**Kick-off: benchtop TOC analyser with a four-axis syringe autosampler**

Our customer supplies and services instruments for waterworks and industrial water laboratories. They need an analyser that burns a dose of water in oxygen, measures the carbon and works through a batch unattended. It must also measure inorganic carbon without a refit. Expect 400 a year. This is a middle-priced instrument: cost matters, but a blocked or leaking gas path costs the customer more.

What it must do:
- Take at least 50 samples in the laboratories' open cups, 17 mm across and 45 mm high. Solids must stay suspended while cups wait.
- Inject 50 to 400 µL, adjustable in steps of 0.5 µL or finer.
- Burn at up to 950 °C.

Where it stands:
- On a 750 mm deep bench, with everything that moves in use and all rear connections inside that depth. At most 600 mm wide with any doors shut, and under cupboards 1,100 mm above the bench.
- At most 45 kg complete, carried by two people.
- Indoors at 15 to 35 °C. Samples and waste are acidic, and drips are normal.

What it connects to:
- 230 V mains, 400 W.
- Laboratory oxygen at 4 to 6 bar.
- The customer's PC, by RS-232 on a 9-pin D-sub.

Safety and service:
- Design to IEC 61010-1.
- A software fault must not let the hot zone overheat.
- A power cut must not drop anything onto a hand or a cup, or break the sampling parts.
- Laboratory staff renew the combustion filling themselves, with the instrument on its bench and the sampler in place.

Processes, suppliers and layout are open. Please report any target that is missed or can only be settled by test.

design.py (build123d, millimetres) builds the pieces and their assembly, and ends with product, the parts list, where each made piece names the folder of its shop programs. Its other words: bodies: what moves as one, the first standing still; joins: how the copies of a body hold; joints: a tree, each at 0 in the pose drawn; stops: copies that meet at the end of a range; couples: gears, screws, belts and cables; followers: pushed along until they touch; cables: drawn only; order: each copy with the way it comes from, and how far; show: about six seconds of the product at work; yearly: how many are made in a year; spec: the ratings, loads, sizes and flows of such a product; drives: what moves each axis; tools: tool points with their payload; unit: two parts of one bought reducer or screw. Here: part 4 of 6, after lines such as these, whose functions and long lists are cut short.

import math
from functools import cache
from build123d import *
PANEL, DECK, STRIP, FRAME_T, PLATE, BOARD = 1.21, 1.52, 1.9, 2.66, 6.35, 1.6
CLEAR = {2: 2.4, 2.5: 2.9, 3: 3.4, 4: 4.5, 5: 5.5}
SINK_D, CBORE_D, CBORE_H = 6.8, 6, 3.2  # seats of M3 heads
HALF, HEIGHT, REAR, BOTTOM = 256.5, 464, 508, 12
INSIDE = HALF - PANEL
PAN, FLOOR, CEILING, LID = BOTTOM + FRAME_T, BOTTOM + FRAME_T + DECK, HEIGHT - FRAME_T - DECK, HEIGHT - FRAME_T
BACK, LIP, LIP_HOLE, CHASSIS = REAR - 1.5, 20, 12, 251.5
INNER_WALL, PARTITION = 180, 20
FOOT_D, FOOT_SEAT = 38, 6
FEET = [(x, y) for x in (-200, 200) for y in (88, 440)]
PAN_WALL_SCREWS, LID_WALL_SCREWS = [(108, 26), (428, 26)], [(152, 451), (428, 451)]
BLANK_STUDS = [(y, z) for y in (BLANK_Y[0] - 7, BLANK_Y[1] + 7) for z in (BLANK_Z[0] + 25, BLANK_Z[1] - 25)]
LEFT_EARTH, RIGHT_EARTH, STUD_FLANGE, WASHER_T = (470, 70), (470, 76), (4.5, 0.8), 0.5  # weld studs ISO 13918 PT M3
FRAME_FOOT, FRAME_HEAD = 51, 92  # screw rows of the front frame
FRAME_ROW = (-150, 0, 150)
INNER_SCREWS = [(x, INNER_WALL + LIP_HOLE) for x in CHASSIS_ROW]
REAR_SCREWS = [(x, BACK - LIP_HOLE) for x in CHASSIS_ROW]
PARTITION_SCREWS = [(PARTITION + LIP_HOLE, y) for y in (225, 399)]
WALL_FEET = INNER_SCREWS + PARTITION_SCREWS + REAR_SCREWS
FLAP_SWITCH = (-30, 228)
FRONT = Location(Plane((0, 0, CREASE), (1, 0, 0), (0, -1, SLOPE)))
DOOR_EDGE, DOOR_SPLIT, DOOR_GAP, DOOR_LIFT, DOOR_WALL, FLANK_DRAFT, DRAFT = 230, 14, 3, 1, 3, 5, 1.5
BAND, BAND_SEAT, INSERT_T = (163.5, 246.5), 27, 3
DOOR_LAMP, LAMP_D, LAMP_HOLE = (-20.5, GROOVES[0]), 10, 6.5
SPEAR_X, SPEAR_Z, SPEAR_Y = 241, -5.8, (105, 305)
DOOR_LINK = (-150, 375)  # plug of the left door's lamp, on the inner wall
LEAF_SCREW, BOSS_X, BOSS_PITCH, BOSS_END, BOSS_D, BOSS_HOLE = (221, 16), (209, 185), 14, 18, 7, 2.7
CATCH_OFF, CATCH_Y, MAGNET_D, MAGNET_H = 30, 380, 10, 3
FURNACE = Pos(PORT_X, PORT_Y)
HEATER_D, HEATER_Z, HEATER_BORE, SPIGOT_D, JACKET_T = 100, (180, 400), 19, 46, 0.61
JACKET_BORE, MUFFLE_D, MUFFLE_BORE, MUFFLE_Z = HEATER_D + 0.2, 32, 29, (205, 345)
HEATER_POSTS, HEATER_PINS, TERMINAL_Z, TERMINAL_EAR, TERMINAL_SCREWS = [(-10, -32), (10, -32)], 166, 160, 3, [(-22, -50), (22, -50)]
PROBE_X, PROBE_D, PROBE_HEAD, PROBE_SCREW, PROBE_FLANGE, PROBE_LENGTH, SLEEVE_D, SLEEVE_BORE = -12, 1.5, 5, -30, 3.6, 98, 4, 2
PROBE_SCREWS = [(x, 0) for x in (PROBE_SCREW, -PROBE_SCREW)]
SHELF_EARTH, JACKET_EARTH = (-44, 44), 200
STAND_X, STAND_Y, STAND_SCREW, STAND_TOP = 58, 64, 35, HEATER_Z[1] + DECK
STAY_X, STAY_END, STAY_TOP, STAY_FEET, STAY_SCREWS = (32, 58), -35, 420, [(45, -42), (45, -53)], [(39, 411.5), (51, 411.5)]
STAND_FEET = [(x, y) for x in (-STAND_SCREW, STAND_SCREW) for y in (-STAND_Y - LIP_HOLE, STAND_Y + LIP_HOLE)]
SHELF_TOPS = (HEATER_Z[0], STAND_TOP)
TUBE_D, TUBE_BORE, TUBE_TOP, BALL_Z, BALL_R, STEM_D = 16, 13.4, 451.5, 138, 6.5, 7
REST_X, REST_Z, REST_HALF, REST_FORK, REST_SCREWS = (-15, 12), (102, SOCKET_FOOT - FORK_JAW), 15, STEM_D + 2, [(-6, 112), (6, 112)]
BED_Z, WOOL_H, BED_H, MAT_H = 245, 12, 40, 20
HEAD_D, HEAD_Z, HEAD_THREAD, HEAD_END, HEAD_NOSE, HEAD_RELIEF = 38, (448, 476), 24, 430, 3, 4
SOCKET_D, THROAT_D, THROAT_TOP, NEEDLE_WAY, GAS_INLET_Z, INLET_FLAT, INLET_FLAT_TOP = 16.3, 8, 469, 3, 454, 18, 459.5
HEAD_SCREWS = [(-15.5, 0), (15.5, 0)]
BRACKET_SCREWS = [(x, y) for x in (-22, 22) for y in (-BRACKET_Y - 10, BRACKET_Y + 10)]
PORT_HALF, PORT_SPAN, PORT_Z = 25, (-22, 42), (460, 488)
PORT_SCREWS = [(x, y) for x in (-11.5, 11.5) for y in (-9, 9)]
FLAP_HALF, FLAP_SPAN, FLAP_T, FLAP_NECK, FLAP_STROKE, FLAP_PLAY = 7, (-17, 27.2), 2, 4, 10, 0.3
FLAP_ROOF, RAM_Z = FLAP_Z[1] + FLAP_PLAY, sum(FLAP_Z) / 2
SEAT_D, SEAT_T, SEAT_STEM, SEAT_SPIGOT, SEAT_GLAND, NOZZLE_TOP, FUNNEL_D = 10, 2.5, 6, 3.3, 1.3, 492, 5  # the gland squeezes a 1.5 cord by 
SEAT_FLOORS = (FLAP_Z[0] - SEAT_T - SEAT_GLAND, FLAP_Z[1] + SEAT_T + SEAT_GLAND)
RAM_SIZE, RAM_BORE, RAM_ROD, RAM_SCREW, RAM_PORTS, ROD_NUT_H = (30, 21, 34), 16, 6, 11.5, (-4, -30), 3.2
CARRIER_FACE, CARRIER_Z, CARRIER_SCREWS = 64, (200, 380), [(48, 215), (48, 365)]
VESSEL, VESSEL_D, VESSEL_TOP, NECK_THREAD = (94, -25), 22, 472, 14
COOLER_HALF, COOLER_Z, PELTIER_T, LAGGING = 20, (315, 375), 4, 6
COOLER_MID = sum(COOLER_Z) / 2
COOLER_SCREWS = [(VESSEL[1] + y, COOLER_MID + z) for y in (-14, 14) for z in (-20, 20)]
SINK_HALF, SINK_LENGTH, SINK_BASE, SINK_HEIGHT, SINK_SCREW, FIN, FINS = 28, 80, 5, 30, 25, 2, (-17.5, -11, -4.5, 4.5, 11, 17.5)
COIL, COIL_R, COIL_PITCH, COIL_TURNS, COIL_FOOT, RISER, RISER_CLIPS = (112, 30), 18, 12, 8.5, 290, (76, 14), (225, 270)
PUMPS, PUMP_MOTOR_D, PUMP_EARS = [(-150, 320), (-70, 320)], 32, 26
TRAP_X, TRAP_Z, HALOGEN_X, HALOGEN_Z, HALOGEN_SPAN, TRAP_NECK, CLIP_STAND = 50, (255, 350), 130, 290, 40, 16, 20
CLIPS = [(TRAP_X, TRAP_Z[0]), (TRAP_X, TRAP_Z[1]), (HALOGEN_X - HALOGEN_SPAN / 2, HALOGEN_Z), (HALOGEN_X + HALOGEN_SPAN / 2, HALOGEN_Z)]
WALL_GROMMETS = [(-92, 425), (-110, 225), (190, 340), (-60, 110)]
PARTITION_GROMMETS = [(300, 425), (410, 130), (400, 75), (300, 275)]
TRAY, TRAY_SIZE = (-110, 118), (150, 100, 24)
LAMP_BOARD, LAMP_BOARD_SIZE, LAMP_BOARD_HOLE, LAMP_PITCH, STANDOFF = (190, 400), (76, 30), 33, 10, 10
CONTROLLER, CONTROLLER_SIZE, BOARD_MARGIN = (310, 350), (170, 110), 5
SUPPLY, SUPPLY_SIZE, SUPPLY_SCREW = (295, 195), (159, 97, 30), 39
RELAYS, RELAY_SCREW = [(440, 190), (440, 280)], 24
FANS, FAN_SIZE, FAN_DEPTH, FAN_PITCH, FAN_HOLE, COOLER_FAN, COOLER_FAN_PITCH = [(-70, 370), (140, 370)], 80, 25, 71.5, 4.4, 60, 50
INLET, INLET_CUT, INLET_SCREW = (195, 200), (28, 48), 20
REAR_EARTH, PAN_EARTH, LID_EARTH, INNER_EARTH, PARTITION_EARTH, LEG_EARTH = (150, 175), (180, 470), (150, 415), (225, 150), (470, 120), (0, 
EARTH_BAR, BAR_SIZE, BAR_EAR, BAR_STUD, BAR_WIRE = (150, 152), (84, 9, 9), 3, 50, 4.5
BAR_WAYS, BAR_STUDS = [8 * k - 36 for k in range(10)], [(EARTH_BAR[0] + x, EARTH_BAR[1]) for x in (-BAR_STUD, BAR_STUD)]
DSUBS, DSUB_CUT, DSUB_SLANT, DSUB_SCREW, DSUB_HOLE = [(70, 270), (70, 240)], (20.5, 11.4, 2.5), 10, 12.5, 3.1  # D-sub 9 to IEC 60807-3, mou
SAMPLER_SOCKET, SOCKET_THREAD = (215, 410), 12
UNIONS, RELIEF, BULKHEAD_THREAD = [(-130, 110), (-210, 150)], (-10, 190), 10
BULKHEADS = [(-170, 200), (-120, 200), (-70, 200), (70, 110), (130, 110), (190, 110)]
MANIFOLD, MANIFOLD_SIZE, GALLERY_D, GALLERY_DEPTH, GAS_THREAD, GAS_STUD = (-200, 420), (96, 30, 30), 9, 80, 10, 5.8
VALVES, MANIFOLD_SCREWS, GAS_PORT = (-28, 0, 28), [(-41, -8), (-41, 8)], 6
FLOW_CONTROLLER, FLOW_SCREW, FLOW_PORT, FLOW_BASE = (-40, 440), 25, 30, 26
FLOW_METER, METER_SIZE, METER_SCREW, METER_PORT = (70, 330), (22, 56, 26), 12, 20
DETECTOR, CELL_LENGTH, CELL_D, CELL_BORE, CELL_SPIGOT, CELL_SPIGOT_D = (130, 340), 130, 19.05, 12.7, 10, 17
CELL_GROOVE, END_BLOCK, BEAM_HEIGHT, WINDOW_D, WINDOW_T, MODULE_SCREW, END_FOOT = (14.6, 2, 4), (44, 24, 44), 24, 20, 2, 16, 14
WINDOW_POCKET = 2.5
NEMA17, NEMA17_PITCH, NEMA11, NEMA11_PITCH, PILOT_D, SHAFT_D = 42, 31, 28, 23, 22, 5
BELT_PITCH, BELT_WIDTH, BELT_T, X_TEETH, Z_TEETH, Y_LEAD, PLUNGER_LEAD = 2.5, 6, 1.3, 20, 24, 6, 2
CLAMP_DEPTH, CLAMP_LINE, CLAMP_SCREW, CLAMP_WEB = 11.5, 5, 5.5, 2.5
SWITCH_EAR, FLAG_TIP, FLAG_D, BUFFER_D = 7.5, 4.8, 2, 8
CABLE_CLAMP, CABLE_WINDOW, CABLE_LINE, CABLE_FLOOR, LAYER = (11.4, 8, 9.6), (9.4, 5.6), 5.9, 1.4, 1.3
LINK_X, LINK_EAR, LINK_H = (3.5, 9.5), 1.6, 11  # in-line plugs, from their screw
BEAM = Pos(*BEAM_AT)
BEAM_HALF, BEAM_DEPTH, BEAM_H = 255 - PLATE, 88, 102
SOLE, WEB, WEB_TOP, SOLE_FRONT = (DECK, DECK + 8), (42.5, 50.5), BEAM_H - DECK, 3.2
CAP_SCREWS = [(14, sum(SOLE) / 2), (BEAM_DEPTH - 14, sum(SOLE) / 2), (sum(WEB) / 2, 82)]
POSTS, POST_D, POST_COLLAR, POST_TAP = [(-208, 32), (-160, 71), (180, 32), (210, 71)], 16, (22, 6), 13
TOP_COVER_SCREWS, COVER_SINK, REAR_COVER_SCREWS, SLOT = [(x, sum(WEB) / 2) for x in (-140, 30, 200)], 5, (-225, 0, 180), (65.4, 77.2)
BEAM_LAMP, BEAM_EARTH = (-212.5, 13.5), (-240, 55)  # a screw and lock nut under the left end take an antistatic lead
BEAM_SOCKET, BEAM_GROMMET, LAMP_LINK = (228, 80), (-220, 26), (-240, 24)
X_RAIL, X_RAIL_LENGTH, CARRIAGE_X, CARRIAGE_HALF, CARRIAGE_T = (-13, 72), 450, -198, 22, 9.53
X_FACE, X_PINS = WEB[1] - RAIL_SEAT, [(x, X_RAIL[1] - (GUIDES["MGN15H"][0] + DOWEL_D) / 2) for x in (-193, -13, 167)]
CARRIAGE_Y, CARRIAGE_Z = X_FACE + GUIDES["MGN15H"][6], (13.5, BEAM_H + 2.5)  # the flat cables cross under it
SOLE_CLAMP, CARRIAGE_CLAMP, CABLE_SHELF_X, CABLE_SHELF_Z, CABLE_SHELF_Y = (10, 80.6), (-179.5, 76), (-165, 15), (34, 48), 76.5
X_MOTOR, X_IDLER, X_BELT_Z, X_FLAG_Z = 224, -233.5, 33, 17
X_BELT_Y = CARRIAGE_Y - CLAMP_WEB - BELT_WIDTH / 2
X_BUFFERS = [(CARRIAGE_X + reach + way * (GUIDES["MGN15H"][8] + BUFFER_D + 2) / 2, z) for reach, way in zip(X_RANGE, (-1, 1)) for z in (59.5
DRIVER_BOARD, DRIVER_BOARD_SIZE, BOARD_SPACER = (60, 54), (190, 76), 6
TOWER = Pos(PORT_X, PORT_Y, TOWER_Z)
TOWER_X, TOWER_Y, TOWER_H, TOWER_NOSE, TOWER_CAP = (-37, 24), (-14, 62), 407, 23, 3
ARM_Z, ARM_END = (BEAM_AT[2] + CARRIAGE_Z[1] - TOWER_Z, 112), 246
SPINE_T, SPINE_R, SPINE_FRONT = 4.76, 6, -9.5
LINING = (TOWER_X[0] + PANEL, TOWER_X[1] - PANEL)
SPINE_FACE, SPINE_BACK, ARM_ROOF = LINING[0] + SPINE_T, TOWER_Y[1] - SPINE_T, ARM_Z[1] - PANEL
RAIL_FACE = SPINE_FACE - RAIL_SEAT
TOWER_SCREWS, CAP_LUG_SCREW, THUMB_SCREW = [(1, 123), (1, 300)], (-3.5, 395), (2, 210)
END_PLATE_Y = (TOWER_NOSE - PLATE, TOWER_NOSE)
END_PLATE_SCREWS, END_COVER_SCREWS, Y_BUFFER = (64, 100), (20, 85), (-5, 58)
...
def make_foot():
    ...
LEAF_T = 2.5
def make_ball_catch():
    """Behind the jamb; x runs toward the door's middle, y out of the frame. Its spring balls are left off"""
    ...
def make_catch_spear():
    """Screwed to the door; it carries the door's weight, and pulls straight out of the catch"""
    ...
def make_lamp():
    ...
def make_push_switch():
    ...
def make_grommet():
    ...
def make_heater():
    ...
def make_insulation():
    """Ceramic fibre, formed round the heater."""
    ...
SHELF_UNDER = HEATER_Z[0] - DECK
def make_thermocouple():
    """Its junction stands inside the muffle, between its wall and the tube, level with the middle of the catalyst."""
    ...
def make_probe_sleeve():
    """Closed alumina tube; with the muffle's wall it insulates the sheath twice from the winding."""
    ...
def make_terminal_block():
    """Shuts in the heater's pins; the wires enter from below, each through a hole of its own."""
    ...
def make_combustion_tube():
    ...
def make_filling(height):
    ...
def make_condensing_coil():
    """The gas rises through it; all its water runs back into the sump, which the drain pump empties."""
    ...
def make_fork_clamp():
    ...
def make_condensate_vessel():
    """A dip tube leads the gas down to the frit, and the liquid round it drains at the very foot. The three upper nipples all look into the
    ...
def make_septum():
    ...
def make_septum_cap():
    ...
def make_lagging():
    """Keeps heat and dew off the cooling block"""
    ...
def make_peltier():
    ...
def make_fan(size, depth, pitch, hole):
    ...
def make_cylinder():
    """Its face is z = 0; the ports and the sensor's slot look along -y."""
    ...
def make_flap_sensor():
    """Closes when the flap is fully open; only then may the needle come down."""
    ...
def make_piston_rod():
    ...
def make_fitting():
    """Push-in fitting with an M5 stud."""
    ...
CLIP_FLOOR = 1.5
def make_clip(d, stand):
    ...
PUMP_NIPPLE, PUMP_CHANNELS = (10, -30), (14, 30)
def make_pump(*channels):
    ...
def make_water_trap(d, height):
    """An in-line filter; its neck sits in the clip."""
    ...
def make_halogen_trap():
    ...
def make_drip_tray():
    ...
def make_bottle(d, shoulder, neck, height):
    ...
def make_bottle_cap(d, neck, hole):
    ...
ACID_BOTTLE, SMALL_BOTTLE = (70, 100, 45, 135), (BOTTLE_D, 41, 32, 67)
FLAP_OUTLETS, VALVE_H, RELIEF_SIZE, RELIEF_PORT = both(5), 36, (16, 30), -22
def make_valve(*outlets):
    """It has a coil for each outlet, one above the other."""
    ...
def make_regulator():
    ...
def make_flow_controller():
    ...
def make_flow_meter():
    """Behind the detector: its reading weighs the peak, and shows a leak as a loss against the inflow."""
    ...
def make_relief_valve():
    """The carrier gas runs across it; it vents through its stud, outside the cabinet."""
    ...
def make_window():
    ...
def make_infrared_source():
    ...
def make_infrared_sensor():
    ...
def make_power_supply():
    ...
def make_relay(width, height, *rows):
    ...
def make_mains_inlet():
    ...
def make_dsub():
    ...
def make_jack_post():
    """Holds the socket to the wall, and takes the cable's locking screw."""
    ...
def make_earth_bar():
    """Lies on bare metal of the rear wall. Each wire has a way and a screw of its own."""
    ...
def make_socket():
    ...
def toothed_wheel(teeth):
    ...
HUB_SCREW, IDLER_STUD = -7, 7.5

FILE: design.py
@cache
def make_pulley(teeth):
    with BuildPart() as pulley:
        toothed_wheel(teeth)
        rod(14, (-10, -4.1))
        rod(SHAFT_D, (-10, 4.1), mode=CUT)
        holes("X", [(0, HUB_SCREW)], 3, (0, 7))
    return pulley.part


@cache
def make_idler(teeth):
    with BuildPart() as idler:
        toothed_wheel(teeth)
        rod(5.04, both(4.1), mode=CUT)
    return idler.part


@cache
def make_idler_axle(wall, middle):
    with BuildPart() as axle:
        rod(5, (-wall - IDLER_STUD, middle + 5))
        rod(9, (0, middle - 4.15))
        rod(8, (middle + 4.15, middle + 5.2))
    return axle.part


@cache
def make_belt(teeth, centres):
    """Its teeth are left off"""
    with BuildPart() as belt:
        with BuildSketch() as loop:
            SlotCenterToCenter(centres, 2 * belt_radius(teeth) + BELT_T)
            SlotCenterToCenter(centres, 2 * belt_radius(teeth) - BELT_T, mode=CUT)
        pad("Z", loop.sketch, both(BELT_WIDTH / 2))
    return belt.part

def make_y_nut():
    with BuildPart() as nut:
        slab("Z", both(6.5), both(Y_NUT_SCREW + 3.5), (0, 4), 4)
        rod(Y_NUT_D, (-18, 0))
        rod(Y_SCREW_D + 0.05, (-18, 4), mode=CUT)
        holes("Z", [(0, y) for y in both(Y_NUT_SCREW)], CLEAR[3], (0, 4))
    return nut.part


DIMPLE = 0.6


def make_plunger_nut():
    """A set screw in its dimple keeps it from turning and from lifting."""
    with BuildPart() as nut:
        spin([(SHAFT_D / 2 + 0.02, 0), (P_NUT_D / 2 + 0.02, 0), (P_NUT_D / 2 + 0.02, 13), (SHAFT_D / 2 + 0.02, 13)])
        holes("Y", [(0, P_NUT_SCREW - P_NUT_Z[0] - 2)], 3.1, (-P_NUT_D, DIMPLE - P_NUT_D / 2))
    return nut.part


@cache
def make_home_switch():
    with BuildPart() as switch:
        block(both(3), both(6), (0, 9.5))
        block(both(3), both(2), (4, 9.5), CUT)
        block((3, SWITCH_EAR + 3.5), both(4), (0, 1.6))
        holes("Z", [(SWITCH_EAR, 0)], 3.2, (0, 1.6))
    return switch.part


def make_link(poles):
    """A socket on a screw-on ear, with its keyed plug in it; the poles lie along y."""
    with BuildPart() as link:
        block((-LINK_X[0], LINK_X[0]), both(4), (0, LINK_EAR))
        block(LINK_X, both(poles + 1.5), (0, LINK_H))
        rod(3.2, (0, LINK_EAR), mode=CUT)
    return link.part


@cache
def make_buffer(stud):
    with BuildPart() as buffer:
        rod(BUFFER_D, (0, 9.5))
        if stud:
            rod(3, (-4.5, 0))
        else:
            rod(3, (0, 5.5), mode=CUT)
    return buffer.part


def make_thumb_screw():
    with BuildPart() as screw:
        spin([(0, -5.5), (2, -5.5), (2, 0), (5.5, 0), (5.5, 3), (4.8, 3.5), (5.5, 4), (5.5, 10), (4.7, 11), (0, 11)])
        flutes(5.6, 24, 0.9, (3.5, 11))
    return screw.part


SYRINGE_BORE, PLUNGER_TIP = 3.26, 77


def make_syringe():
    with BuildPart() as barrel:
        rod(BARREL_D, (BARREL_END, FLANGE_Z))
        slab("Z", both(FLANGE_SIZE[0] / 2), both(FLANGE_SIZE[1] / 2), about(FLANGE_Z, FLANGE_SIZE[2]), 3)
        rod(4, (BARREL_END - 6, BARREL_END))
        rod(SYRINGE_BORE, (PLUNGER_TIP - 0.1, FLANGE_Z + 2), mode=CUT)
        rod(0.7, (BARREL_END - 6, PLUNGER_TIP), mode=CUT)
        holes("Y", [(0, PURGE_PORT)], 1, (-BARREL_D, 0))
    return barrel.part


def make_purge_port():
    with BuildPart() as port:
        slab("Z", both(5), (-5.5, 5), about(PURGE_PORT, 10), 1.5)
        rod(7, (-8, -5), "Y", (0, PURGE_PORT))
        rod(BARREL_D, about(PURGE_PORT, 10), mode=CUT)
        holes("Y", [(0, PURGE_PORT)], 3, (-8, 0))
    return port.part


def make_syringe_plunger():
    with BuildPart() as plunger:
        rod(SYRINGE_BORE - 0.04, (PLUNGER_TIP, PLUNGER_TIP + 4))
        rod(2.5, (PLUNGER_TIP, BUTTON_Z))
        rod(BUTTON_D, about(BUTTON_Z, BUTTON_H))
    return plunger.part


def make_needle():
    """0.7 bore, with a bevelled tip."""
    with BuildPart() as needle:
        rod(1.1, (0.5, SEAL_Z + 3))
        spin([(0, SEAL_Z + 3), (3.5, SEAL_Z + 3), (3.5, BARREL_END - 3), (2.8, BARREL_END), (0, BARREL_END)])
        rod(4, (BARREL_END - 6, BARREL_END), mode=CUT)
        rod(0.7, (0, BARREL_END), mode=CUT)
        prism("Y", [(-1, 0), (1, 0), (1, 3)], both(1), CUT)
    return needle.part


def make_needle_seal():
    """Pierced by the needle."""
    with BuildPart() as seal:
        rod(SEAL_D, (SEAL_Z, SEAL_Z + 3))
        rod(0.3, (SEAL_Z, SEAL_Z + 3), mode=CUT)
    return seal.part


@cache
def make_stirrer_motor():
    """Its face is z = 0."""
    with BuildPart() as motor:
        d, length = GEAR_MOTOR
        rod(d, (-length, 0))
        rod(5, (0, 1.2))
        rod(10.4, (3.8 - length, -13.8), mode=CUT)
        rod(STIRRER_SHAFT + 0.04, (2 - length, 1.2), mode=CUT)
        holes("Z", [(0, y) for y in both(GEAR_MOTOR_SCREW)], 2, (-4, 0))
    return motor.part


@cache
def make_stirrer_rotor():
    with BuildPart() as rotor:
        r = STIRRER_SHAFT / 2
        rod(10, (3.85 - GEAR_MOTOR[1], -13.85))
        rod(STIRRER_SHAFT - 0.02, (2.1 - GEAR_MOTOR[1], 11))
        block((r - 0.5, r), both(r), (3, 11), CUT)
    return rotor.part


@cache
def make_stirrer_bush():
    with BuildPart() as bush:
        rod(BUSH_D + 0.04, (0, BUSH_H))
        rod(STIRRER_SHAFT + 0.05, (0, BUSH_H), mode=CUT)
    return bush.part


@cache
def make_cable_clamp():
    """The cables run along y; its bridge opens to take them, and shuts on a foam pad"""
    with BuildPart() as clamp:
        width, length, height = CABLE_CLAMP
        block(both(width / 2), both(length / 2), (0, height))
        block(both(CABLE_WINDOW[0] / 2), both(length / 2), about(CABLE_LINE, CABLE_WINDOW[1]), CUT)
        rod(6.2, (CABLE_FLOOR, height), mode=CUT)
        rod(CLEAR[3], (0, CABLE_FLOOR), mode=CUT)
    return clamp.part


@cache
def make_vial():
    with BuildPart() as vial:
        r = VIAL_D / 2
        spin([(0, 0), (r - 1, 0), (r, 1), (r, VIAL_H), (r - 0.8, VIAL_H), (r - 0.8, 1.2), (0, 1.2)])
    return vial.part


# ================================================================ Where everything stands
HERE = Location()
SIDES = ((-1, "-X", "+X"), (1, "+X", "-X"))  # each with its way out and its way in
SPEARS = [FRONT * seat((side * SPEAR_X, y, SPEAR_Z), "-Y" if side < 0 else "+Y", inward) for side, _, inward in SIDES for y in SPEAR_Y]
COOLER = FURNACE * Pos(*VESSEL, COOLER_MID)
SINK = COOLER * seat((COOLER_HALF + PELTIER_T, 0, 0), "+X", "+Z")
RAM = FURNACE * seat((0, PORT_SPAN[1], RAM_Z), "-Y")
GAS_BOX = Pos(*MANIFOLD, FLOOR)
CELL_ENDS = [Pos(DETECTOR[0], DETECTOR[1] + y, FLOOR) * Rot(0, 0, turn) for y, turn in zip(END_BLOCKS, (180, 0))]
MODULES = [end * seat((0, END_BLOCK[1], BEAM_HEIGHT), "+Y") for end in CELL_ENDS]
CELL = seat((*DETECTOR, FLOOR + BEAM_HEIGHT), "+Y")
SOCKETS = [*seats("+Y", [SAMPLER_SOCKET], BACK), *seats("+Y", [BEAM_SOCKET], BEAM_DEPTH, BEAM)]
X_DRIVE = BEAM * seat((X_MOTOR, WEB[0], X_BELT_Z), "+Y")
X_PULLEY = BEAM * seat((X_MOTOR, X_BELT_Y, X_BELT_Z), "+Y")
X_RETURN = BEAM * seat((X_IDLER, WEB[1], X_BELT_Z), "+Y")
Y_DRIVE = TOWER * seat((0, MOUNT_Y[1], Y_AXIS_Z), "-Y")
Z_DRIVE = TOWER * seat((Z_BELT_X, SPINE_BACK - Z_SPACER, Z_MOTOR), "+Y", "-X")  # its leads leave sideways, as the plunger motor rises to 8 under it
Z_PULLEY = TOWER * seat((Z_BELT_X, Z_BELT_Y, Z_MOTOR), "+Y", "-X")
Z_RETURN = TOWER * seat((Z_BELT_X, SPINE_BACK, Z_IDLER), "-Y")
P_DRIVE = TOWER * seat((*P_AXIS, LIFT_Z[1] + P_PLATE_T), "-Z", "-X")
LINKS = [*seats("-Y", [Z_LINK], SPINE_BACK, TOWER), *seats("+Z", [LAMP_LINK], SOLE[1], BEAM, "+Y"), *seats("-Y", [DOOR_LINK], INNER_WALL)]
DRAIN = RACK * Pos(*CUP)
ROLLER_SEATS, GEAR_MOTORS = seats("+X", ROLLERS, 0, RACK, "+Z"), seats("-X", ROLLERS, STIRRER_FACE, RACK, "+Z")
HUBS = seats("+X", ROLLERS, ROLLER_HALF, RACK, "+Z") + seats("-X", ROLLERS, -ROLLER_HALF, RACK, "+Z")
RACK_BASE = RACK * Pos(0, 0, PLATFORM_H)
ACID = Pos(TRAY[0] - 25, TRAY[1], FLOOR + 2)
REGULATOR = GAS_BOX * seat((MANIFOLD_SIZE[0] / 2, 0, MANIFOLD_SIZE[2] / 2), "+X")
FILTERS = [Pos(TRAP_X, INNER_WALL - CLIP_STAND, z) for z in TRAP_Z]
HALOGEN = Pos(HALOGEN_X, INNER_WALL - CLIP_STAND, HALOGEN_Z)
CONTROLLER_SEAT = seat((PARTITION + STANDOFF, *CONTROLLER), "+X")
DRIVER_SEAT = BEAM * seat((DRIVER_BOARD[0], WEB[0] - BOARD_SPACER, DRIVER_BOARD[1]), "-Y")
SUPPLY_SEAT, *RELAY_SEATS = seats("+X", [SUPPLY, *RELAYS], PARTITION + DECK)
INLET_SEAT = seat((INLET[0], BACK, INLET[1]), "+Y")
BAR_SEAT = seat((EARTH_BAR[0], BACK - DECK, EARTH_BAR[1]), "-Y")
X_STAND, Z_STAND = X_BELT_Y - WEB[1], SPINE_BACK - Z_BELT_Y
Y_REACH, P_REACH = MOUNT_Y[1] - Y_SCREW_END, LIFT_Z[1] + P_PLATE_T - P_NUT_Z[0] + 1
WEB_T = WEB[1] - WEB[0]
VALVE_SEATS = seats("+Z", [(x, 0) for x in VALVES], MANIFOLD_SIZE[2], GAS_BOX)
EARTH_STUDS = [*seats("-Y", [REAR_EARTH], BACK), *seats("+Z", [PAN_EARTH], PAN), *seats("-Z", [LID_EARTH], LID), *seats("+Y", [INNER_EARTH], INNER_WALL),
               *seats("+X", [PARTITION_EARTH], PARTITION), *seats("+Y", [LEG_EARTH], STAND_Y - DECK, FURNACE), *seats("-Z", [SHELF_EARTH], HEATER_Z[0], FURNACE)]
JACKET_STUD = FURNACE * seat((-JACKET_BORE / 2 - JACKET_T, 0, JACKET_EARTH), "-X")
FLOW_SEAT, METER_SEAT, RELIEF_SEAT = Pos(*FLOW_CONTROLLER, FLOOR), Pos(*FLOW_METER, FLOOR), seat((RELIEF[0], BACK - DECK, RELIEF[1]), "+Y")
FITTINGS = {
    "head": FURNACE * seat((0, -INLET_FLAT, GAS_INLET_Z), "-Y"),
    **dict(zip(("cell out", "cell in"), (end * Pos(0, END_BLOCK[1] - 8, END_BLOCK[2]) for end in CELL_ENDS))),
    **dict(zip(("purge", "oxygen"), (valve * Pos(0, 0, VALVE_H) for valve in VALVE_SEATS[::2]))),
    **dict(zip(("open", "shut"), (VALVE_SEATS[1] * Pos(x, 0, VALVE_H) for x in FLAP_OUTLETS))),
    "regulator": REGULATOR * Pos(0, 0, VALVE_H),
    **dict(zip(("flow in", "flow out"), (FLOW_SEAT * Pos(x, 0, FLOW_BASE) for x in both(FLOW_PORT)))),
    **dict(zip(("rod side", "piston side"), seats("-Y", [(0, z) for z in RAM_PORTS], -RAM_SIZE[1] / 2, RAM))),
    **dict(zip(("meter in", "meter out"), (METER_SEAT * Pos(0, y, METER_SIZE[2]) for y in both(METER_PORT)))),
    **{name: RELIEF_SEAT * seat((0, y, RELIEF_PORT), way) for name, way, y in zip(("relief out", "relief in"), ("-Y", "+Y"), both(RELIEF_SIZE[0] / 2))},
}
SHELF_SIDES = [(x, -LIP_HOLE) for x in both(STAND_SCREW)]

AT = {
    "Ball catch": SPEARS,
    "Catch spear": SPEARS,
    "Lamp plug": LINKS[1:],
    "Foot": [Pos(*spot) for spot in FEET],
    "Lamp": [FRONT * Pos(*DOOR_LAMP, LAMP_SEAT), *seats("-Y", [BEAM_LAMP], 0, BEAM)],
    "Grommet": seats("-Y", WALL_GROMMETS, INNER_WALL) + seats("-X", PARTITION_GROMMETS, PARTITION) + seats("+Y", [RACK_GROMMET], PLATFORM_HALF, RACK) + seats("+Y", [BEAM_GROMMET], BEAM_DEPTH, BEAM),
    "Furnace leg": [FURNACE * Rot(0, 0, turn) for turn in (0, 180)],
    "Furnace shelf": [FURNACE * Pos(0, 0, z) for z in SHELF_TOPS],
    "Cooler spacer": seats("+X", COOLER_SCREWS, CARRIER_FACE, FURNACE),
    "Coil clip": seats("+X", [(RISER[1], z) for z in RISER_CLIPS], CARRIER_FACE, FURNACE),
    "Trap clip": seats("-Y", CLIPS, INNER_WALL),
    "Pump": seats("-Y", PUMPS[:1], INNER_WALL),
    "Drain pump": seats("-Y", PUMPS[1:], INNER_WALL),
    **dict.fromkeys(("Thermocouple", "Probe sleeve"), [FURNACE * Rot(0, 0, turn) for turn in (0, 180)]),
    "Gas fitting": list(FITTINGS.values()),
    "Gas valve": VALVE_SEATS[::2],
    "Flap valve": VALVE_SEATS[1:2],
    "Cell block": CELL_ENDS,
    "Cell window": [module * Pos(0, 0, -WINDOW_POCKET) for module in MODULES],
    "Case fan": seats("-Y", FANS, BACK - DECK),
    "Interface socket": seats("+Y", DSUBS, BACK - DECK, x="-X"),
    "Jack post": seats("+Y", DSUB_SCREWS, BACK),
    "Sampler socket": SOCKETS,
    "Sampler plug": SOCKETS,
    "Bulkhead": seats("+Y", BULKHEADS, BACK),
    "Gas union": seats("+Y", UNIONS, BACK),
    "Post": [Pos(*spot, LID) for spot in POSTS_ON_LID],
    "Board spacer": seats("-Y", DRIVER_BOARD_SCREWS, WEB[0], BEAM),
    "Motor spacer": seats("-Y", corners((Z_BELT_X, Z_MOTOR), NEMA17_PITCH), SPINE_BACK, TOWER),
    "Belt clamp": [*seats("-Y", [X_CLAMP], CARRIAGE_Y, BEAM), *seats("+Y", [(Z_CLAMP_X, Z_CLAMP)], Z_CLAMP_Y, TOWER, "-Z")],
    "Home switch": [*seats("+Y", [X_HOME], WEB[1], BEAM), *seats("+X", [Y_HOME], SPINE_FACE, TOWER), *seats("+X", [Z_HOME], SPINE_FACE, TOWER, "+Z"), *seats("-Y", [P_FLAG], LIFT_Y[0], TOWER, "-Z")],
    "Buffer": seats("+Y", X_BUFFERS, WEB[1], BEAM) + seats("+X", Z_BUFFERS, SPINE_FACE, TOWER),
    "Cable clamp": [*seats("+Z", [SOLE_CLAMP], SOLE[1], BEAM, "+Y"), *seats("+Y", [CARRIAGE_CLAMP], CARRIAGE_Y + CARRIAGE_T, BEAM), TOWER * Pos(CABLE_X, TRAY_CLAMP, SADDLE_FOOT), TOWER * Pos(CABLE_X, POST_CLAMP, CABLE_POST_Z[1]),
                    *seats("-Y", [(CABLE_X, SPINE_CLAMP)], SPINE_BACK, TOWER), *seats("+Y", [(CABLE_X, BRIDGE_CLAMP)], LIFT_Y[1] + BRIDGE_LEG, TOWER)],
    "Rack pin": seats("+Z", RACK_PINS, PLATFORM_H, RACK),
    "Stirrer bar": ROLLER_SEATS,
    "Stirrer hub": HUBS,
    "Stirrer motor": GEAR_MOTORS,
    "Stirrer rotor": GEAR_MOTORS,
    "Stirrer bush": seats("+X", ROLLERS, PLATFORM_ENDS[0] - BUSH_SEAT, RACK),
    "Platform end": [RACK * Pos(x, 0) * Rot(0, 0, turn) for x, turn in zip(PLATFORM_ENDS, (0, 180))],
    "Rack deck": [RACK_BASE * Pos(0, 0, z) for z in RACK_DECKS],
    "Rack handle": [RACK_BASE * Pos(x, 0) for x in both(HANDLE_X)],
    "Vial": [RACK_BASE * Pos(*spot, PANEL) for spot in PLACES[: FILLED * ROWS]],
}


def shelf_nuts(shelf):
    return seats("-Y", SHELF_SIDES, STAND_Y - 2 * DECK, shelf) + seats("+Y", SHELF_SIDES, 2 * DECK - STAND_Y, shelf)


# Catalogue name and seats of the standard parts; each seat's z points the way that its part comes from, or against it for those in FROM_BEHIND
STANDARD = {
    "Foot nut": ("CLINCH M4", seats("+Z", FEET, FLOOR)),
    "Foot screw": ("ISO7380 M4x10", seats("-Z", FEET, PAN - FOOT_SEAT)),
    "Pan nut": ("CLINCH M3", [p for side, _, inward in SIDES for p in seats(inward, PAN_WALL_SCREWS, side * (INSIDE - DECK))]
                + seats("-Z", WALL_FEET, PAN) + seats("-Z", STAND_FEET, PAN, FURNACE) + seats("+Z", [(x, FRAME_FOOT) for x in FRAME_ROW], FLOOR)),
    "Lid nut": ("CLINCH M3", [p for side, _, inward in SIDES for p in seats(inward, LID_WALL_SCREWS, side * (INSIDE - DECK))] + seats("-Z", [(x, FRAME_HEAD) for x in FRAME_ROW], CEILING)),
    "Inner wall nut": ("CLINCH M3", seats("-Z", INNER_SCREWS, CEILING - DECK) + seats("+Y", PUMP_SCREWS + CLIPS + [DOOR_LINK], INNER_WALL + DECK)),
    "Partition nut": ("CLINCH M3", seats("-Z", PARTITION_SCREWS, CEILING - DECK) + seats("-X", RELAY_SCREWS, PARTITION)),
    "Rear wall nut": ("CLINCH M3", seats("-Z", REAR_SCREWS, CEILING - DECK) + seats("-Y", INLET_SCREWS, BACK - DECK)),
    "Leg nut": ("CLINCH M3", seats("-Y", CARRIER_SCREWS, STAND_Y - DECK, FURNACE) + seats("+Y", CARRIER_SCREWS, DECK - STAND_Y, FURNACE)),
    "Lower shelf nut": ("CLINCH M3", shelf_nuts(AT["Furnace shelf"][0]) + seats("+Z", PROBE_SCREWS + TERMINAL_SCREWS, 0, AT["Furnace shelf"][0])),
    "Upper shelf nut": ("CLINCH M3", shelf_nuts(AT["Furnace shelf"][1]) + seats("-Z", BRACKET_SCREWS + STAY_FEET, -DECK, AT["Furnace shelf"][1])),
    "Carrier nut": ("CLINCH M3", seats("-X", [(RISER[1], z) for z in RISER_CLIPS], CARRIER_FACE - DECK, FURNACE)),
    "Wall screw": ("ISO7380 M3x6", [p for side, out, _ in SIDES for p in seats(out, PAN_WALL_SCREWS + LID_WALL_SCREWS, side * HALF)]),
    "Left wall stud": ("WELDSTUD M3x6", seats("+X", [*BLANK_STUDS, LEFT_EARTH], -INSIDE)),
    "Right wall stud": ("WELDSTUD M3x6", seats("-X", [RIGHT_EARTH], INSIDE)),
    "Blank washer": ("ISO7089 M3", seats("+X", BLANK_STUDS, PANEL - INSIDE)),
    "Blank nut": ("ISO4032 M3", seats("+X", BLANK_STUDS, PANEL + WASHER_T - INSIDE)),
    "Wall earth nut": ("ISO4032 M3", seats("+X", [LEFT_EARTH], STUD_FLANGE[1] - INSIDE) + seats("-X", [RIGHT_EARTH], INSIDE - STUD_FLANGE[1])),
    "Floor screw": ("ISO7380 M3x6", seats("+Z", WALL_FEET, FLOOR + DECK)),
    "Lid screw": ("ISO7380 M3x6", seats("+Z", WALL_FEET, LID)),
    "Frame screw": ("ISO7380 M3x6", seats("-Z", [(x, FRAME_FOOT) for x in FRAME_ROW], BOTTOM) + seats("+Z", [(x, FRAME_HEAD) for x in FRAME_ROW], HEIGHT)),
    "Catch screw": ("ISO7380 M3x8", seats("+Z", LEAF_SCREWS, 0, FRONT)),
    "Door screw": ("TAPPING 3.5x9.5", seats("-Z", door_bosses(-1) + door_bosses(1), BOSS_END - LEAF_T, FRONT)),
    "Door magnet": ("MAGNET 10x3", seats("-Z", [(DOOR_SPLIT + s, CATCH_Y) for s in both(CATCH_OFF)], MAGNET_H, FRONT)),
    "Shelf screw": ("ISO7380 M3x6", [p for leg in AT["Furnace leg"] for p in seats("+Y", [(x, z - LIP_HOLE) for x in both(STAND_SCREW) for z in SHELF_TOPS], STAND_Y, leg)]),
    "Rest nut": ("CLINCH M3", seats("-Y", REST_SCREWS, STAND_Y - 2 * DECK, FURNACE) + seats("+Y", REST_SCREWS, 2 * DECK - STAND_Y, FURNACE)),
    "Rest screw": ("ISO7380 M3x6", [p for leg in AT["Furnace leg"] for p in seats("+Y", REST_SCREWS, STAND_Y, leg)]),
    "Furnace screw": ("ISO7380 M3x6", seats("+Z", STAND_FEET, FLOOR + DECK, FURNACE)),
    "Probe screw": ("ISO7380 M3x8", seats("-Z", PROBE_SCREWS, SHELF_UNDER - PROBE_FLANGE, FURNACE)),
    "Terminal screw": ("ISO7380 M3x8", seats("-Z", TERMINAL_SCREWS, SHELF_UNDER - TERMINAL_EAR, FURNACE)),
    "Jacket stud": ("WELDSTUD M3x6", [JACKET_STUD]),
    "Jacket earth nut": ("ISO4032 M3", [JACKET_STUD * Pos(0, 0, STUD_FLANGE[1])]),
    "Stay nut": ("CLINCH M3", seats("+Y", STAY_SCREWS, STAY_FRONT + DECK, FURNACE)),
    "Stay screw": ("ISO7380 M3x6", seats("-Y", STAY_SCREWS, STAY_FRONT - DECK, FURNACE) + seats("+Z", STAY_FEET, STAND_TOP + DECK, FURNACE)),
    "Bracket screw": ("ISO7380 M3x5", seats("+Z", BRACKET_SCREWS, STAND_TOP + STRIP, FURNACE)),
    "Head screw": ("ISO7380 M3x6", seats("-Z", HEAD_SCREWS, HEAD_Z[0] - STRIP, FURNACE)),
    "Port screw": ("ISO4762 M3x16", seats("+Z", PORT_SCREWS, PORT_Z[1] - CBORE_H, FURNACE)),
    "Tube seal": ("ORING 15.5x2", [FURNACE * seat((0, 0, TUBE_SEAL_Z), "-Z")]),
    "Flap seal": ("ORING 6x1.5", [FURNACE * Pos(0, 0, SEAT_FLOORS[0] + SEAT_GLAND / 2), FURNACE * seat((0, 0, SEAT_FLOORS[1] - SEAT_GLAND / 2), "-Z")]),
    "Cylinder screw": ("ISO4762 M3x40", seats("-Z", [(x, 0) for x in both(RAM_SCREW)], -RAM_SIZE[2], RAM)),
    "Rod nut": ("ISO4032 M4", [FURNACE * seat((0, y, RAM_Z), "-Y") for y in (FLAP_SPAN[1] + ROD_NUT_H, FLAP_SPAN[1] - FLAP_NECK)]),
    "Carrier screw": ("ISO7380 M3x6", [p for way, side in (("-Y", -1), ("+Y", 1)) for p in seats(way, CARRIER_SCREWS, side * (STAND_Y + DECK), FURNACE)]),
    "Cooler screw": ("ISO7380 M3x16", seats("-X", COOLER_SCREWS, CARRIER_FACE - DECK, FURNACE)),
    "Sink screw": ("ISO4762 M3x14", seats("+Z", [(x, 0) for x in both(SINK_SCREW)], SINK_BASE, SINK)),
    "Cooler fan screw": ("ISO7380 M3x20", seats("+Z", corners((0, 0), COOLER_FAN_PITCH), SINK_HEIGHT + 15, SINK)),
    "Vessel screw": ("ISO4026 M4x8", [COOLER * seat((0, -VESSEL_D / 2 - 8, 0), "-Y")]),
    "Coil clip screw": ("ISO7380 M3x5", [clip * Pos(0, 0, CLIP_FLOOR) for clip in AT["Coil clip"]]),
    "Trap clip screw": ("ISO7380 M3x5", [clip * Pos(0, 0, CLIP_FLOOR) for clip in AT["Trap clip"]]),
    "Pump screw": ("ISO7380 M3x6", seats("-Y", PUMP_SCREWS, INNER_WALL - 3)),
    "Lamp standoff": ("STANDOFF M3x10", seats("+Y", LAMP_BOARD_SCREWS, INNER_WALL)),
    "Lamp board screw": ("ISO7380 M3x6", seats("+Y", LAMP_BOARD_SCREWS, INNER_WALL + STANDOFF + BOARD)),
    "Controller standoff": ("STANDOFF M3x10", seats("+X", CONTROLLER_SCREWS, PARTITION)),
    "Controller screw": ("ISO7380 M3x6", seats("+X", CONTROLLER_SCREWS, PARTITION + STANDOFF + BOARD)),
    "Supply screw": ("ISO7380 M3x5", seats("-X", SUPPLY_SCREWS, PARTITION)),
    "Relay screw": ("ISO7380 M3x6", seats("+X", RELAY_SCREWS, PARTITION + DECK + 3)),
    "Fan screw": ("ISO7380 M4x35", seats("+Y", FAN_SCREWS, BACK)),
    "Fan nut": ("ISO4032 M4", seats("-Y", FAN_SCREWS, BACK - DECK - FAN_DEPTH)),
    "Inlet screw": ("ISO7380 M3x6", seats("+Y", INLET_SCREWS, BACK + 3)),
    "Earth stud": ("STUD M4x12", EARTH_STUDS),
    "Earth nut": ("ISO4032 M4", [stud * Pos(0, 0, DECK + 0.8) for stud in EARTH_STUDS]),
    "Earth bar stud": ("STUD M4x12", seats("-Y", BAR_STUDS, BACK)),

    "Earth bar nut": ("ISO10511 M4", seats("-Y", BAR_STUDS, BACK - DECK - BAR_EAR)),
    "Socket nut": ("ISO4035 M12x1", [socket * seat((0, 0, -DECK), "-Z") for socket in [*SOCKETS, Pos(*FLAP_SWITCH, LID)]]),
    "Bulkhead nut": ("ISO4035 M10x1", seats("-Y", BULKHEADS + UNIONS, BACK - DECK) + seats("+Y", [RELIEF], BACK) + [DRAIN * seat((0, 0, -DECK), "-Z")]),
    "Unit screw": ("ISO7380 M4x8", seats("-Z", UNIT_SCREWS, PAN)),
    "Cell seal": ("ORING 14x1.5", [CELL * seat((0, 0, way * (CELL_LENGTH / 2 - CELL_GROOVE[2])), "-Z" if way < 0 else "+Z") for way in (-1, 1)]),
    "Module screw": ("ISO4762 M3x10", [module * Pos(x, 0, 4) for module in MODULES for x in both(MODULE_SCREW)]),
    "Post screw": ("ISO7380 M5x12", seats("-Z", POSTS_ON_LID, CEILING - STRIP)),
    "Beam screw": ("ISO7380 M5x16", seats("+Z", POSTS, SOLE[1], BEAM)),
    "Bonding screw": ("ISO4762 M3x12", seats("-Z", [BEAM_EARTH], SOLE[0] - 5, BEAM)),
    "Bonding nut": ("ISO4032 M3", seats("-Z", [BEAM_EARTH], SOLE[0], BEAM)),
    "X rail pin": ("ISO2338 3x10", seats("+Y", X_PINS, WEB[0] + 0.5, BEAM)),
    "Arm rail pin": ("ISO2338 3x6", seats("+X", Y_PINS + Z_PINS, LINING[0], TOWER)),
    "Saddle pin": ("ISO2338 3x10", seats("+Z", CARRIAGE_PINS, CARRIAGE_Z[1] - 5, BEAM)),
    "Cable clamp screw": ("ISO7380 M3x6", [clamp * Pos(0, 0, CABLE_FLOOR) for clamp in AT["Cable clamp"]]),
    "Cable post screw": ("ISO10642 M3x16", seats("+Y", CABLE_POST_SCREWS, MOUNT_Y[1], TOWER)),
    "Deck screw": ("ISO7380 M4x8", seats("-Z", PLATFORM_ON_LID, CEILING)),
    "Holder screw": ("ISO7380 M4x12", seats("-Z", HOLDER_ON_LID, CEILING)),
    "Beam cap screw": ("ISO10642 M3x12", [p for side, out, _ in SIDES for p in seats(out, CAP_SCREWS, side * (BEAM_HALF + PLATE), BEAM)]),
    "Beam cover screw": ("ISO14581 M2.5x8", seats("+Z", TOP_COVER_SCREWS, BEAM_H, BEAM)),
    "Plug screw": ("ISO7380 M3x6", [link * Pos(0, 0, LINK_EAR) for link in LINKS]),
    "Beam back screw": ("ISO7380 M3x8", seats("+Y", [(x, sum(SOLE) / 2) for x in REAR_COVER_SCREWS], BEAM_DEPTH, BEAM)),
    "Driver board screw": ("ISO7380 M3x12", seats("-Y", DRIVER_BOARD_SCREWS, WEB[0] - BOARD_SPACER - BOARD, BEAM)),
    "X rail screw": ("ISO4762 M3x12", seats("+Y", X_RAIL_SCREWS, X_FACE + 5.5, BEAM)),
    "X motor screw": ("ISO4762 M3x12", seats("+Y", corners((X_MOTOR, X_BELT_Z), NEMA17_PITCH), WEB[1], BEAM)),
    "X block screw": ("ISO4762 M3x10", seats("+Y", X_BLOCK_SCREWS, CARRIAGE_Y + CARRIAGE_T - CBORE_H, BEAM)),
    "Pulley screw": ("ISO4026 M3x4", [pulley * seat((SHAFT_D / 2 - 0.5 + 4, 0, HUB_SCREW), "+X") for pulley in (X_PULLEY, Z_PULLEY)]),
    "Idler nut": ("ISO10511 M5", [X_RETURN * seat((0, 0, -WEB_T), "-Z"), Z_RETURN * seat((0, 0, -SPINE_T), "-Z")]),
    "Clamp screw": ("ISO4762 M3x16", [clamp * Pos(x, CLAMP_LINE, CLAMP_DEPTH - CBORE_H - 0.3) for clamp in AT["Belt clamp"] for x in both(CLAMP_SCREW)]),
    "Switch screw": ("ISO7380 M3x6", [switch * Pos(SWITCH_EAR, 0, 1.6) for switch in AT["Home switch"]]),
    "X flag": ("ISO8752 2x16", seats("-Y", [(CARRIAGE_X, X_FLAG_Z)], WEB[1] + FLAG_TIP + 16, BEAM)),
    "Y flag": ("ISO8752 2x16", seats("-X", [Y_FLAG], SPINE_FACE + FLAG_TIP + 16, TOWER)),
    "Z flag": ("ISO8752 2x12", seats("-X", [Z_FLAG], SPINE_FACE + FLAG_TIP + 12, TOWER)),
    "Plunger flag": ("ISO8752 2x10", seats("+Y", [P_FLAG], LIFT_Y[0] - FLAG_TIP - 10, TOWER)),
    "Saddle screw": ("ISO7380 M5x16", seats("+Z", [(x, SADDLE_SEAT) for x in SADDLE_SCREWS], SADDLE_FOOT - SADDLE_SEATS[0], TOWER)),
    "Y rail screw": ("ISO4762 M3x8", seats("+X", Y_RAIL_SCREWS, RAIL_FACE + 3.5, TOWER)),
    "Y block screw": ("ISO4762 M3x25", seats("+X", Y_BLOCK_SCREWS, SADDLE_X[1] - SADDLE_SEATS[1], TOWER)),
    "Y nut screw": ("ISO4762 M3x10", seats("-Y", [(0, z) for z in about(Y_AXIS_Z, 2 * Y_NUT_SCREW)], SADDLE_Y[0] - 4, TOWER)),
    "Y motor screw": ("ISO4762 M3x10", seats("-Y", corners((0, Y_AXIS_Z), NEMA17_PITCH), MOUNT_Y[0] + CBORE_H, TOWER)),
    "Mount screw": ("ISO10642 M3x12", seats("-X", [(sum(MOUNT_Y) / 2, z) for z in MOUNT_SCREWS], LINING[0], TOWER)),
    "End plate screw": ("ISO10642 M3x12", seats("-X", [(sum(END_PLATE_Y) / 2, z) for z in END_PLATE_SCREWS], LINING[0], TOWER)),
    "Buffer screw": ("ISO10642 M3x10", seats("-Y", [Y_BUFFER], END_PLATE_Y[0], TOWER)),
    "Y pad": ("FOOT 10x3", seats("+Y", [(0, MOUNT_FOOT + 5.5)], MOUNT_Y[0], TOWER)),
    "Arm cover screw": ("ISO7380 M3x6", seats("+Z", [(x, sum(MOUNT_Y) / 2) for x in ARM_COVER_SCREWS], ARM_Z[1], TOWER)),
    "Tower screw": ("ISO7380 M3x6", seats("-X", TOWER_SCREWS, TOWER_X[0], TOWER) + seats("+X", [CAP_LUG_SCREW, *[(sum(END_PLATE_Y) / 2, z) for z in END_COVER_SCREWS]], TOWER_X[1], TOWER)),
    "Tower cap screw": ("ISO7380 M3x12", seats("-X", [CAP_LUG_SCREW], TOWER_X[0], TOWER)),
    "Z rail screw": ("ISO4762 M3x6", seats("+X", Z_RAIL_SCREWS, RAIL_FACE + 3, TOWER)),
    "Z motor screw": ("ISO7380 M3x30", seats("+Y", corners((Z_BELT_X, Z_MOTOR), NEMA17_PITCH), TOWER_Y[1], TOWER)),
    "Z block screw": ("ISO4762 M3x10", seats("+X", Z_BLOCK_SCREWS, BRIDGE_X[1], TOWER)),
    "Bridge screw": ("ISO10642 M3x10", seats("+Y", BRIDGE_SCREWS, LIFT_Y[1] + BRIDGE_LEG, TOWER)),
    "Bridge pin": ("ISO2338 3x10", seats("+Y", BRIDGE_PINS, LIFT_Y[0] + 0.5, TOWER)),
    "Motor plate pin": ("ISO2338 2x8", seats("+Z", P_PLATE_PINS, LIFT_Z[1] - P_PIN_SEAT, TOWER)),
    "Plunger rail screw": ("ISO4762 M2x6", seats("-Y", P_RAIL_SCREWS, LIFT_Y[0] - 2.5, TOWER)),
    "Plunger block screw": ("ISO4762 M2x6", seats("-Y", P_BLOCK_SCREWS, SLIDE_FRONT + 3, TOWER)),
    "Plunger nut screw": ("ISO4026 M3x4", seats("-Y", [(P_AXIS[0], P_NUT_SCREW)], P_AXIS[1] - P_NUT_D / 2 + DIMPLE - 4, TOWER)),
    "Plunger motor screw": ("ISO4762 M2.5x5", seats("-Z", corners(P_AXIS, NEMA11_PITCH), LIFT_Z[1], TOWER)),
    "Motor plate screw": ("ISO4762 M3x8", seats("+Z", P_PLATE_SCREWS, LIFT_Z[1] + P_PLATE_T, TOWER)),
    "Plunger clamp screw": ("ISO4762 M3x8", seats("-Y", [CLAMP_PLATE_SCREW], SLIDE_FRONT - STRIP, TOWER)),
    "Latch screw": ("ISO7380 M3x8", seats("-Y", LATCH_SCREWS, -BARREL_D / 2 - LATCH_T, TOWER)),
    "Flange ring": ("ORING 8x1.5", [TOWER * seat((0, 0, FLANGE_Z - (FLANGE_SIZE[2] + FLANGE_GLAND) / 2), "-Z")]),
    "Button ring": ("ORING 2.5x2", [TOWER * Pos(0, 0, BUTTON_Z - (BUTTON_H + BUTTON_GLAND) / 2)]),
    "Rod clip": ("DIN6799 3.2", [TOWER * Pos(RODS[0], 0, UPPER_BAR[1]) * Rot(0, 0, 90)]),
    "Platform screw": ("ISO7380 M3x8", seats("+Y", PLATFORM_BACK_SCREWS, PLATFORM_HALF, RACK)),
    "Corner screw": ("ISO4762 M4x6", seats("+Z", [CORNER_SCREW], PLATFORM_H, RACK)),
    "Drain seal": ("ORING 4.5x1.5", [DRAIN * Pos(0, 0, DRAIN_HEAD / 2)]),
    "Rack pin nut": ("ISO4032 M4", seats("-Z", RACK_PINS, PLATFORM_H - DECK, RACK)),
    "Stirrer standoff": ("STANDOFF M3x22", seats("-Z", STIRRER_SCREWS, PLATFORM_H, RACK)),
    "Stirrer screw": ("ISO7380 M3x8", seats("-Z", STIRRER_SCREWS, PLATFORM_H - STIRRER_DROP - DECK, RACK)),
    "Stirrer motor screw": ("ISO4762 M2x4", [motor * Pos(0, y, DECK) for motor in GEAR_MOTORS for y in both(GEAR_MOTOR_SCREW)]),
    "Stirrer journal": ("ISO2338 3x16", [hub * Pos(0, 0, -2) for hub in HUBS[2:]]),
    "Stirrer set screw": ("ISO4026 M3x4", [hub * seat((STIRRER_SHAFT / 2 - flat + 4, 0, HUB_H / 2), "+X") for hub, flat in zip(HUBS, (0.5, 0.5, 0, 0))]),
    "Stirrer magnet": ("MAGNET 10x50", [bar * Pos(0, 0, k * ROLLER_MAGNET) for bar in ROLLER_SEATS for k in range(-2, 2)]),
}
FROM_BEHIND = ("STUD", "STANDOFF", "FOOT")
AT |= {name: places for name, (_, places) in STANDARD.items()}


def each(name, piece=None):
    """All copies of a piece in their places."""
    piece = piece or make_standard(STANDARD[name][0])
    return [place * piece for place in AT[name]]


if __name__ == "__main__":
    assembly = Compound(children=[
        HERE * make_floor_pan(),  # Floor pan-1
        HERE * make_lid(),  # Lid-1
        HERE * make_lid_rib(),  # Lid rib-1
        HERE * make_front_frame(),  # Front frame-1
        HERE * make_left_wall(),  # Left wall-1
        HERE * make_right_wall(),  # Right wall-1
        HERE * make_rear_wall(),  # Rear wall-1
        HERE * make_inner_wall(),  # Inner wall-1
        HERE * make_partition(),  # Partition-1
        Pos(-INSIDE, 0) * make_blank(),  # Blank-1
        Pos(0, 0, LID) * make_furnace_cover(),  # Furnace cover-1
        *each("Foot", make_foot()),  # Foot
        *each("Grommet", make_grommet()),  # Grommet
        FRONT * make_left_door(),  # Left door-1
        FRONT * make_right_door(),  # Right door-1
        FRONT * Pos(0, 0, BAND_SEAT) * make_left_insert(),  # Left insert-1
        FRONT * Pos(0, 0, BAND_SEAT) * make_right_insert(),  # Right insert-1
        *each("Ball catch", make_ball_catch()),  # Ball catch
        *each("Catch spear", make_catch_spear()),  # Catch spear
        *each("Lamp", make_lamp()),  # Lamp
        Pos(*FLAP_SWITCH, LID) * make_push_switch(),  # Flap switch-1
        *each("Furnace leg", make_furnace_leg()),  # Furnace leg
        *each("Furnace shelf", make_furnace_shelf()),  # Furnace shelf
        FURNACE * Pos(0, 0, HEATER_Z[0]) * make_furnace_jacket(),  # Furnace jacket-1
        FURNACE * make_heater(),  # Heater-1
        FURNACE * make_insulation(),  # Insulation-1
        *each("Thermocouple", make_thermocouple()),  # Thermocouple
        *each("Probe sleeve", make_probe_sleeve()),  # Probe sleeve
        FURNACE * make_terminal_block(),  # Terminal block-1
        FURNACE * make_furnace_stay(),  # Furnace stay-1
        FURNACE * make_combustion_tube(),  # Combustion tube-1
        FURNACE * Pos(0, 0, BED_Z) * make_filling(WOOL_H),  # Quartz wool-1
        FURNACE * Pos(0, 0, BED_Z + WOOL_H) * make_filling(BED_H),  # Catalyst-1
        FURNACE * Pos(0, 0, BED_Z + WOOL_H + BED_H) * make_filling(MAT_H),  # Mat roll-1
        FURNACE * make_head_bracket(),  # Head bracket-1
        FURNACE * make_furnace_head(),  # Furnace head-1
        FURNACE * make_union_nut(),  # Union nut-1
        FURNACE * make_pressure_ring(),  # Pressure ring-1
        FURNACE * make_tube_rest(),  # Tube rest-1
        FURNACE * make_port_block(),  # Port block-1
        FURNACE * make_port_flap(),  # Port flap-1
        FURNACE * make_flap_seat(),  # Flap seat-1
        FURNACE * make_port_nozzle(),  # Port nozzle-1
        RAM * make_cylinder(),  # Flap cylinder-1
        RAM * make_piston_rod(),  # Piston rod-1
        RAM * make_flap_sensor(),  # Flap sensor-1
        *each("Gas fitting", make_fitting()),  # Gas fitting
        FURNACE * make_fork_clamp(),  # Fork clamp-1
        FURNACE * make_carrier_plate(),  # Carrier plate-1
        FURNACE * make_condensing_coil(),  # Condensing coil-1
        *each("Coil clip", make_clip(STEM_D, RISER[0] - CARRIER_FACE)),  # Coil clip
        *each("Cooler spacer", make_spacer(VESSEL[0] - COOLER_HALF - CARRIER_FACE)),  # Cooler spacer
        COOLER * make_cooling_block(),  # Cooling block-1
        COOLER * make_lagging(),  # Cooler lagging-1
        SINK * Pos(0, 0, -PELTIER_T) * make_peltier(),  # Peltier element-1
        SINK * make_heat_sink(),  # Heat sink-1
        SINK * Pos(0, 0, SINK_HEIGHT) * make_fan(COOLER_FAN, 15, COOLER_FAN_PITCH, CLEAR[3]),  # Cooler fan-1
        FURNACE * Pos(*VESSEL) * make_condensate_vessel(),  # Condensate vessel-1
        FURNACE * Pos(*VESSEL, VESSEL_TOP) * make_septum(),  # Septum-1
        FURNACE * Pos(*VESSEL) * make_septum_cap(),  # Septum cap-1
        *each("Pump", make_pump(PUMP_CHANNELS[0])),  # Pump
        *each("Drain pump", make_pump(*PUMP_CHANNELS)),  # Drain pump
        *each("Trap clip", make_clip(TRAP_NECK, CLIP_STAND)),  # Trap clip
        FILTERS[0] * make_water_trap(28, 40),  # Aerosol filter-1
        FILTERS[1] * make_water_trap(30, 8),  # Water stop-1
        HALOGEN * make_halogen_trap(),  # Halogen trap-1
        Pos(*TRAY, FLOOR) * make_drip_tray(),  # Drip tray-1
        ACID * make_bottle(*ACID_BOTTLE),  # Reagent bottle-1
        ACID * Pos(0, 0, ACID_BOTTLE[3]) * make_bottle_cap(53, ACID_BOTTLE[2], 5),  # Reagent cap-1
        GAS_BOX * make_gas_manifold(),  # Gas manifold-1
        *each("Gas valve", make_valve(0)),  # Gas valve
        *each("Flap valve", make_valve(*FLAP_OUTLETS)),  # Flap valve
        REGULATOR * make_regulator(),  # Regulator-1
        FLOW_SEAT * make_flow_controller(),  # Flow controller-1
        RELIEF_SEAT * make_relief_valve(),  # Relief valve-1
        METER_SEAT * make_flow_meter(),  # Flow meter-1
        CELL * make_infrared_cell(),  # Infrared cell-1
        *each("Cell block", make_cell_block()),  # Cell block
        *each("Cell window", make_window()),  # Cell window
        MODULES[0] * make_infrared_source(),  # Infrared source-1
        MODULES[1] * make_infrared_sensor(),  # Infrared sensor-1
        CONTROLLER_SEAT * make_controller_board(),  # Controller board-1
        seat((LAMP_BOARD[0], INNER_WALL + STANDOFF + BOARD, LAMP_BOARD[1]), "-Y") * make_lamp_board(),  # Lamp board-1
        SUPPLY_SEAT * make_power_supply(),  # Power supply-1
        RELAY_SEATS[0] * make_relay(44, 23, -14, 14),  # Heater relay-1
        RELAY_SEATS[1] * make_relay(34, 44, -14, 0, 14),  # Safety relay-1
        *each("Case fan", make_fan(FAN_SIZE, FAN_DEPTH, FAN_PITCH, FAN_HOLE)),  # Case fan
        INLET_SEAT * make_mains_inlet(),  # Mains inlet-1
        BAR_SEAT * make_earth_bar(),  # Earth bar-1
        *each("Interface socket", make_dsub()),  # Interface socket
        *each("Jack post", make_jack_post()),  # Jack post
        *each("Sampler socket", make_socket()),  # Sampler socket
